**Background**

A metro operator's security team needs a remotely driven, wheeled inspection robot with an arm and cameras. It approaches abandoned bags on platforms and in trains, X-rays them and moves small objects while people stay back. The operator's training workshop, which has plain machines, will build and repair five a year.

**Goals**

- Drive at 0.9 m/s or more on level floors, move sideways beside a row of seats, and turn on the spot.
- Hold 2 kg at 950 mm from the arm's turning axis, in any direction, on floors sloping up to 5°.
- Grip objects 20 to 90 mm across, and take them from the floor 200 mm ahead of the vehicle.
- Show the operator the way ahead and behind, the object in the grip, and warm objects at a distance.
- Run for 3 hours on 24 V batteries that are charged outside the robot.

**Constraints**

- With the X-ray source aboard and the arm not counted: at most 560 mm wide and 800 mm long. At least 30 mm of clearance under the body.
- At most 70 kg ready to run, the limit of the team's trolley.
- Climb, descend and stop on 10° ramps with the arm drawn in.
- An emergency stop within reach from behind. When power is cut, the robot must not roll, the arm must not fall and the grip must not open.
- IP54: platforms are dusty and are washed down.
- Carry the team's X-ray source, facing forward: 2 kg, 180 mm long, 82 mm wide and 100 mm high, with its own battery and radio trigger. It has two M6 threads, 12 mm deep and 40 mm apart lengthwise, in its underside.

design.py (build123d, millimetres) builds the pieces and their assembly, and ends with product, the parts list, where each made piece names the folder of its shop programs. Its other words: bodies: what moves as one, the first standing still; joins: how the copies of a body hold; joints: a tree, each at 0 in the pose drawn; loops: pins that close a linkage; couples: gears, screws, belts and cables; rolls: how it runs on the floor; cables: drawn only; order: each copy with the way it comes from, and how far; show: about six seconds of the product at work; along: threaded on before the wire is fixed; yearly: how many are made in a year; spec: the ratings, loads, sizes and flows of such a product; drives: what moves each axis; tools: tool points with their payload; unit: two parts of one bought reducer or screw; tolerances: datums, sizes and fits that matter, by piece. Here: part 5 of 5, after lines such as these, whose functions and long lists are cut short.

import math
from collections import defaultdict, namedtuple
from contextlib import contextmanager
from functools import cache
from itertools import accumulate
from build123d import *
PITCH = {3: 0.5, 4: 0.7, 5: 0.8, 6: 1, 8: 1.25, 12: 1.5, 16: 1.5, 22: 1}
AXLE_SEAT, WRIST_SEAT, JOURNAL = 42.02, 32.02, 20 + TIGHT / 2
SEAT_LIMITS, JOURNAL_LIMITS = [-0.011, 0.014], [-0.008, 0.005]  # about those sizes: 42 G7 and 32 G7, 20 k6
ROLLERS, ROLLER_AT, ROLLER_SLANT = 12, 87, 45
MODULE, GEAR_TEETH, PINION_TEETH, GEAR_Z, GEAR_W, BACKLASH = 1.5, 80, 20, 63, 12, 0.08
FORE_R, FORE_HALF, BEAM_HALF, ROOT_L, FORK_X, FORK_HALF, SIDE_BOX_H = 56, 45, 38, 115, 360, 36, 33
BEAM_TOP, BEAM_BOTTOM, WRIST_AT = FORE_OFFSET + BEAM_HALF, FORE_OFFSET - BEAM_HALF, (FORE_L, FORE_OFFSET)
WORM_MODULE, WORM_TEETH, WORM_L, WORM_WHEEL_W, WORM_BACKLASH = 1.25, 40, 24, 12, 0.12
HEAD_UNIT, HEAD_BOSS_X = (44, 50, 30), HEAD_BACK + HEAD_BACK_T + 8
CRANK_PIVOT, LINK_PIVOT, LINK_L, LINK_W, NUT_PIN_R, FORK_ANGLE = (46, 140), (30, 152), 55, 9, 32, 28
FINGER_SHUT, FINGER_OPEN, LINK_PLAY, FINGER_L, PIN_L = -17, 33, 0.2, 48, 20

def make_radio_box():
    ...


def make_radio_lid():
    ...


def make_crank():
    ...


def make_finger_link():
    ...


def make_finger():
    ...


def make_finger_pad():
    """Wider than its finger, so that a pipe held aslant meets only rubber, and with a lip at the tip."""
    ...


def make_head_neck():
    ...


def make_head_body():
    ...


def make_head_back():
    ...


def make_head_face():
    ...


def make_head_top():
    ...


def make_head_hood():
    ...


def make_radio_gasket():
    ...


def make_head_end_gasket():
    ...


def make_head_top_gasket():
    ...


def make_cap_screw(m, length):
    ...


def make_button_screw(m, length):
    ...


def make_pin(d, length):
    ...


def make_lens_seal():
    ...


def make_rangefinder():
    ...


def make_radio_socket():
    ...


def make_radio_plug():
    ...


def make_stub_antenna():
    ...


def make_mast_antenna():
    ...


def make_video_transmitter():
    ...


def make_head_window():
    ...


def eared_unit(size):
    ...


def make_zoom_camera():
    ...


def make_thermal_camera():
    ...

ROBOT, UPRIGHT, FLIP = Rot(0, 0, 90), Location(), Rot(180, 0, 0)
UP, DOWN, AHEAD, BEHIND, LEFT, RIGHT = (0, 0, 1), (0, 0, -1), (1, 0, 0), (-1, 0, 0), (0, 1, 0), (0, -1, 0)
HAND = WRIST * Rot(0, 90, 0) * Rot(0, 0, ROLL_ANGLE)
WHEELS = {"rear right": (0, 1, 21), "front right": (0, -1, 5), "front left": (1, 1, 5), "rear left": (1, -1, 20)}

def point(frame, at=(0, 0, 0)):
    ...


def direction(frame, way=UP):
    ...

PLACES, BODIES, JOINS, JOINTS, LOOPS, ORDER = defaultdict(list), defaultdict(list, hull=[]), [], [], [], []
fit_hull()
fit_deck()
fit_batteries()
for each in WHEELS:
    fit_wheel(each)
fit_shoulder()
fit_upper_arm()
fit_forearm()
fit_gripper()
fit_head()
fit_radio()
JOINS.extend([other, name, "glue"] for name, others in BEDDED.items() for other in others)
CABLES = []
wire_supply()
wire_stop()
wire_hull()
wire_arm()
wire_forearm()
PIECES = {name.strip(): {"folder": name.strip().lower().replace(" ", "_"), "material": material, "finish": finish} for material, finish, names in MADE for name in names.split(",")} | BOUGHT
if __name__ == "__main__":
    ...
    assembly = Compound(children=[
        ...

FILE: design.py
        *[place * make_pin(3, PIN_L) for place in PLACES["Nut pin"]],  # Nut pin
        *[place * make_crank() for place in PLACES["Crank"]],  # Crank
        *[place * make_pin(4, PIN_L) for place in PLACES["Link pin"]],  # Link pin
        *[place * make_finger_link() for place in PLACES["Finger link"]],  # Finger link
        *[place * make_finger() for place in PLACES["Finger"]],  # Finger
        *[place * make_finger_pad() for place in PLACES["Finger pad"]],  # Finger pad
        *[place * make_head_neck() for place in PLACES["Head neck"]],  # Head neck
        *[place * make_head_body() for place in PLACES["Head body"]],  # Head body
        *[place * make_head_end_gasket() for place in PLACES["Head end gasket"]],  # Head end gasket
        *[place * make_head_face() for place in PLACES["Head face"]],  # Head face
        *[place * make_zoom_camera() for place in PLACES["Zoom camera"]],  # Zoom camera
        *[place * make_lens_seal() for place in PLACES["Lens seal"]],  # Lens seal
        *[place * make_thermal_camera() for place in PLACES["Thermal camera"]],  # Thermal camera
        *[place * make_head_window() for place in PLACES["Head window"]],  # Head window
        *[place * make_head_back() for place in PLACES["Head back"]],  # Head back
        *[place * eared_unit(HEAD_UNIT) for place in PLACES["Head server"]],  # Head server
        *[place * make_head_top_gasket() for place in PLACES["Head top gasket"]],  # Head top gasket
        *[place * make_head_hood() for place in PLACES["Head hood"]],  # Head hood
        *[place * make_rangefinder() for place in PLACES["Rangefinder"]],  # Rangefinder
        *[place * make_head_top() for place in PLACES["Head top"]],  # Head top
        *[place * make_radio_box() for place in PLACES["Radio box"]],  # Radio box
        *[place * make_radio_socket() for place in PLACES["Radio socket"]],  # Radio socket
        *[place * make_radio_plug() for place in PLACES["Radio plug"]],  # Radio plug
        *[place * make_radio_gasket() for place in PLACES["Radio gasket"]],  # Radio gasket
        *[place * make_radio_lid() for place in PLACES["Radio lid"]],  # Radio lid
        *[place * make_video_transmitter() for place in PLACES["Video transmitter"]],  # Video transmitter
        *[place * make_stub_antenna() for place in PLACES["Stub antenna"]],  # Stub antenna
        *[place * make_mast_antenna() for place in PLACES["Mast antenna"]],  # Mast antenna
        *[place * make_button_screw(3, 6) for place in PLACES["Button screw M3x6"]],  # Button screw M3x6
        *[place * make_button_screw(3, 8) for place in PLACES["Button screw M3x8"]],  # Button screw M3x8
        *[place * make_button_screw(3, 10) for place in PLACES["Button screw M3x10"]],  # Button screw M3x10
        *[place * make_button_screw(3, 30) for place in PLACES["Button screw M3x30"]],  # Button screw M3x30
        *[place * make_button_screw(4, 12) for place in PLACES["Button screw M4x12"]],  # Button screw M4x12
        *[place * make_button_screw(4, 20) for place in PLACES["Button screw M4x20"]],  # Button screw M4x20
        *[place * make_button_screw(5, 10) for place in PLACES["Button screw M5x10"]],  # Button screw M5x10
        *[place * make_cap_screw(3, 6) for place in PLACES["Cap screw M3x6"]],  # Cap screw M3x6
        *[place * make_cap_screw(3, 8) for place in PLACES["Cap screw M3x8"]],  # Cap screw M3x8
        *[place * make_cap_screw(3, 10) for place in PLACES["Cap screw M3x10"]],  # Cap screw M3x10
        *[place * make_cap_screw(3, 12) for place in PLACES["Cap screw M3x12"]],  # Cap screw M3x12
        *[place * make_cap_screw(3, 16) for place in PLACES["Cap screw M3x16"]],  # Cap screw M3x16
        *[place * make_cap_screw(3, 20) for place in PLACES["Cap screw M3x20"]],  # Cap screw M3x20
        *[place * make_cap_screw(3, 22) for place in PLACES["Cap screw M3x22"]],  # Cap screw M3x22
        *[place * make_cap_screw(3, 40) for place in PLACES["Cap screw M3x40"]],  # Cap screw M3x40
        *[place * make_cap_screw(4, 10) for place in PLACES["Cap screw M4x10"]],  # Cap screw M4x10
        *[place * make_cap_screw(4, 12) for place in PLACES["Cap screw M4x12"]],  # Cap screw M4x12
        *[place * make_cap_screw(4, 16) for place in PLACES["Cap screw M4x16"]],  # Cap screw M4x16
        *[place * make_cap_screw(4, 20) for place in PLACES["Cap screw M4x20"]],  # Cap screw M4x20
        *[place * make_cap_screw(4, 25) for place in PLACES["Cap screw M4x25"]],  # Cap screw M4x25
        *[place * make_cap_screw(4, 30) for place in PLACES["Cap screw M4x30"]],  # Cap screw M4x30
        *[place * make_cap_screw(4, 50) for place in PLACES["Cap screw M4x50"]],  # Cap screw M4x50
        *[place * make_cap_screw(5, 12) for place in PLACES["Cap screw M5x12"]],  # Cap screw M5x12
        *[place * make_cap_screw(5, 16) for place in PLACES["Cap screw M5x16"]],  # Cap screw M5x16
        *[place * make_cap_screw(5, 20) for place in PLACES["Cap screw M5x20"]],  # Cap screw M5x20
        *[place * make_cap_screw(5, 25) for place in PLACES["Cap screw M5x25"]],  # Cap screw M5x25
        *[place * make_cap_screw(5, 35) for place in PLACES["Cap screw M5x35"]],  # Cap screw M5x35
        *[place * make_cap_screw(5, 80) for place in PLACES["Cap screw M5x80"]],  # Cap screw M5x80
        *[place * make_cap_screw(6, 16) for place in PLACES["Cap screw M6x16"]],  # Cap screw M6x16
        *[place * make_cap_screw(6, 20) for place in PLACES["Cap screw M6x20"]],  # Cap screw M6x20
        *[place * make_cap_screw(6, 55) for place in PLACES["Cap screw M6x55"]],  # Cap screw M6x55
        *[place * make_cap_screw(8, 20) for place in PLACES["Cap screw M8x20"]],  # Cap screw M8x20
    ])

product = {
    "name": "Mecanum-wheeled inspection robot with arm",
    "yearly": 5,
    "pieces": PIECES,
    "bodies": dict(BODIES),
    "joins": JOINS,
    "joints": JOINTS,
    "loops": LOOPS,
    "couples": [
        {"follows": "turret pinion", "drive": "turret", "ratio": -GEAR_TEETH / PINION_TEETH, "between": ["Turret pinion-1", "Turret gear-1"]},
        {"follows": "shoulder input", "drive": "shoulder", "ratio": -160, "between": ["Shoulder wave generator-1", "Shoulder flexspline-1"], "unit": True},
        {"follows": "shoulder rotor", "drive": "shoulder input", "between": ["Small pulley-1", "Large pulley-1"], "belt": "Belt-1"},
        {"follows": "elbow input", "drive": "elbow", "ratio": -160, "between": ["Elbow wave generator-1", "Elbow flexspline-1"], "unit": True},
        {"follows": "worm", "drive": "wrist pitch", "ratio": -WORM_TEETH, "between": ["Worm-1", "Worm wheel-1"]},
        {"follows": "grip screw", "drive": "grip", "ratio": -360 / PITCH[6], "between": ["Grip screw-1", "Grip nut-1"]},
    ],
    # The wheel brakes hold all that the drives climb (236 N, 23 degrees), and stop it at 0.39 g, in 0.13 m from full speed. The controller ramps the wheels
    # at 1 m/s2, refuses slopes over 15 degrees, allows 0.7 m/s over 10 degrees, and 0.25 m/s while the hand is more than 700 from the turret's axis.
    # By its tilt sensor it keeps hand and wrist within 600 of that axis over 5 degrees and within 300 over 10, and drives no steeper until they are drawn in
    "drives": [
        *[{"joint": wheel, "by": [f"Wheel motor-{k}", f"Wheel motor shaft-{k}"], "rated": 6, "peak": 18, "speed": 570, "brake": True} for k, wheel in enumerate(WHEELS, 1)],
        {"joint": "turret", "by": ["Turret motor-1", "Turret motor shaft-1"], "rated": 25, "peak": 50, "speed": 30, "brake": True},
        {"joint": "shoulder", "by": ["Shoulder motor-1", "Shoulder motor shaft-1"], "rated": 130, "peak": 220, "speed": 20, "brake": True},  # 0.38 N m x 3 x 160 x 0.72
        {"joint": "elbow", "by": ["Elbow stator-1", "Elbow rotor-1"], "rated": 55, "peak": 115, "speed": 30, "brake": True},  # 0.5 N m x 160 x 0.7
        {"joint": "wrist pitch", "by": ["Wrist motor-1", "Wrist motor shaft-1"], "rated": 9, "peak": 16, "speed": 45},  # 0.026 N m x 30 x 0.75 x 40 x 0.42; the worm locks itself
        {"joint": "wrist roll", "by": ["Actuator-1", "Actuator flange-1"], "rated": 4, "peak": 8, "speed": 60},
        {"joint": "head pan", "by": ["Actuator-2", "Actuator flange-2"], "rated": 4, "peak": 8, "speed": 60},
        {"joint": "grip", "by": ["Grip motor-1", "Grip screw-1"], "rated": 400, "peak": 600, "speed": 2.5},
    ],
    "tools": [{"on": "Palm-1", "at": point(HAND, (0, 0, LINK_PIVOT[1] + LINK_L + 25)), "payload_kg": 2}],
    "rolls": {"along": direction(ROBOT, AHEAD), "wheels": [[wheel, *[f"Roller-{k * ROLLERS + n + 1}" for n in range(ROLLERS)]] for k, wheel in enumerate(WHEELS)]},
    "tolerances": {piece: {"features": [{"at": at, "d": d, "size": limits} for at in places]} for piece, d, limits, places in (
        ("Axle", JOURNAL, JOURNAL_LIMITS, [[0, 0, 0]]),
        ("Axle housing", AXLE_SEAT, SEAT_LIMITS, [[0, 0, -6], [0, 0, 18]]),
        ("Wrist shaft", JOURNAL, JOURNAL_LIMITS, [[0, 0, FORE_HALF]]),
        ("Forearm", WRIST_SEAT, SEAT_LIMITS, [[*WRIST_AT, -FORK_HALF], [*WRIST_AT, FORK_HALF]]))},
    "cables": CABLES,
    "order": ORDER,
    "show": [
        {"move": {"roll": 250, "grip": 7, "head pan": 30}, "seconds": 1.5},
        {"move": {"shoulder": -10, "elbow": -24, "wrist pitch": 36, "wrist roll": 60, "head pan": 0}, "seconds": 1.5},
        {"move": {"grip": -4}, "seconds": 0.8},
        {"move": {"shoulder": 40, "elbow": -50, "wrist pitch": 15, "wrist roll": 0}, "seconds": 1.5},
        {"move": {"turret": 45, "roll": 0}, "seconds": 1.5},
    ],
    "spec": {"grams": 52000, "volts": 24, "run_hours": 3, "ip": 54},
}
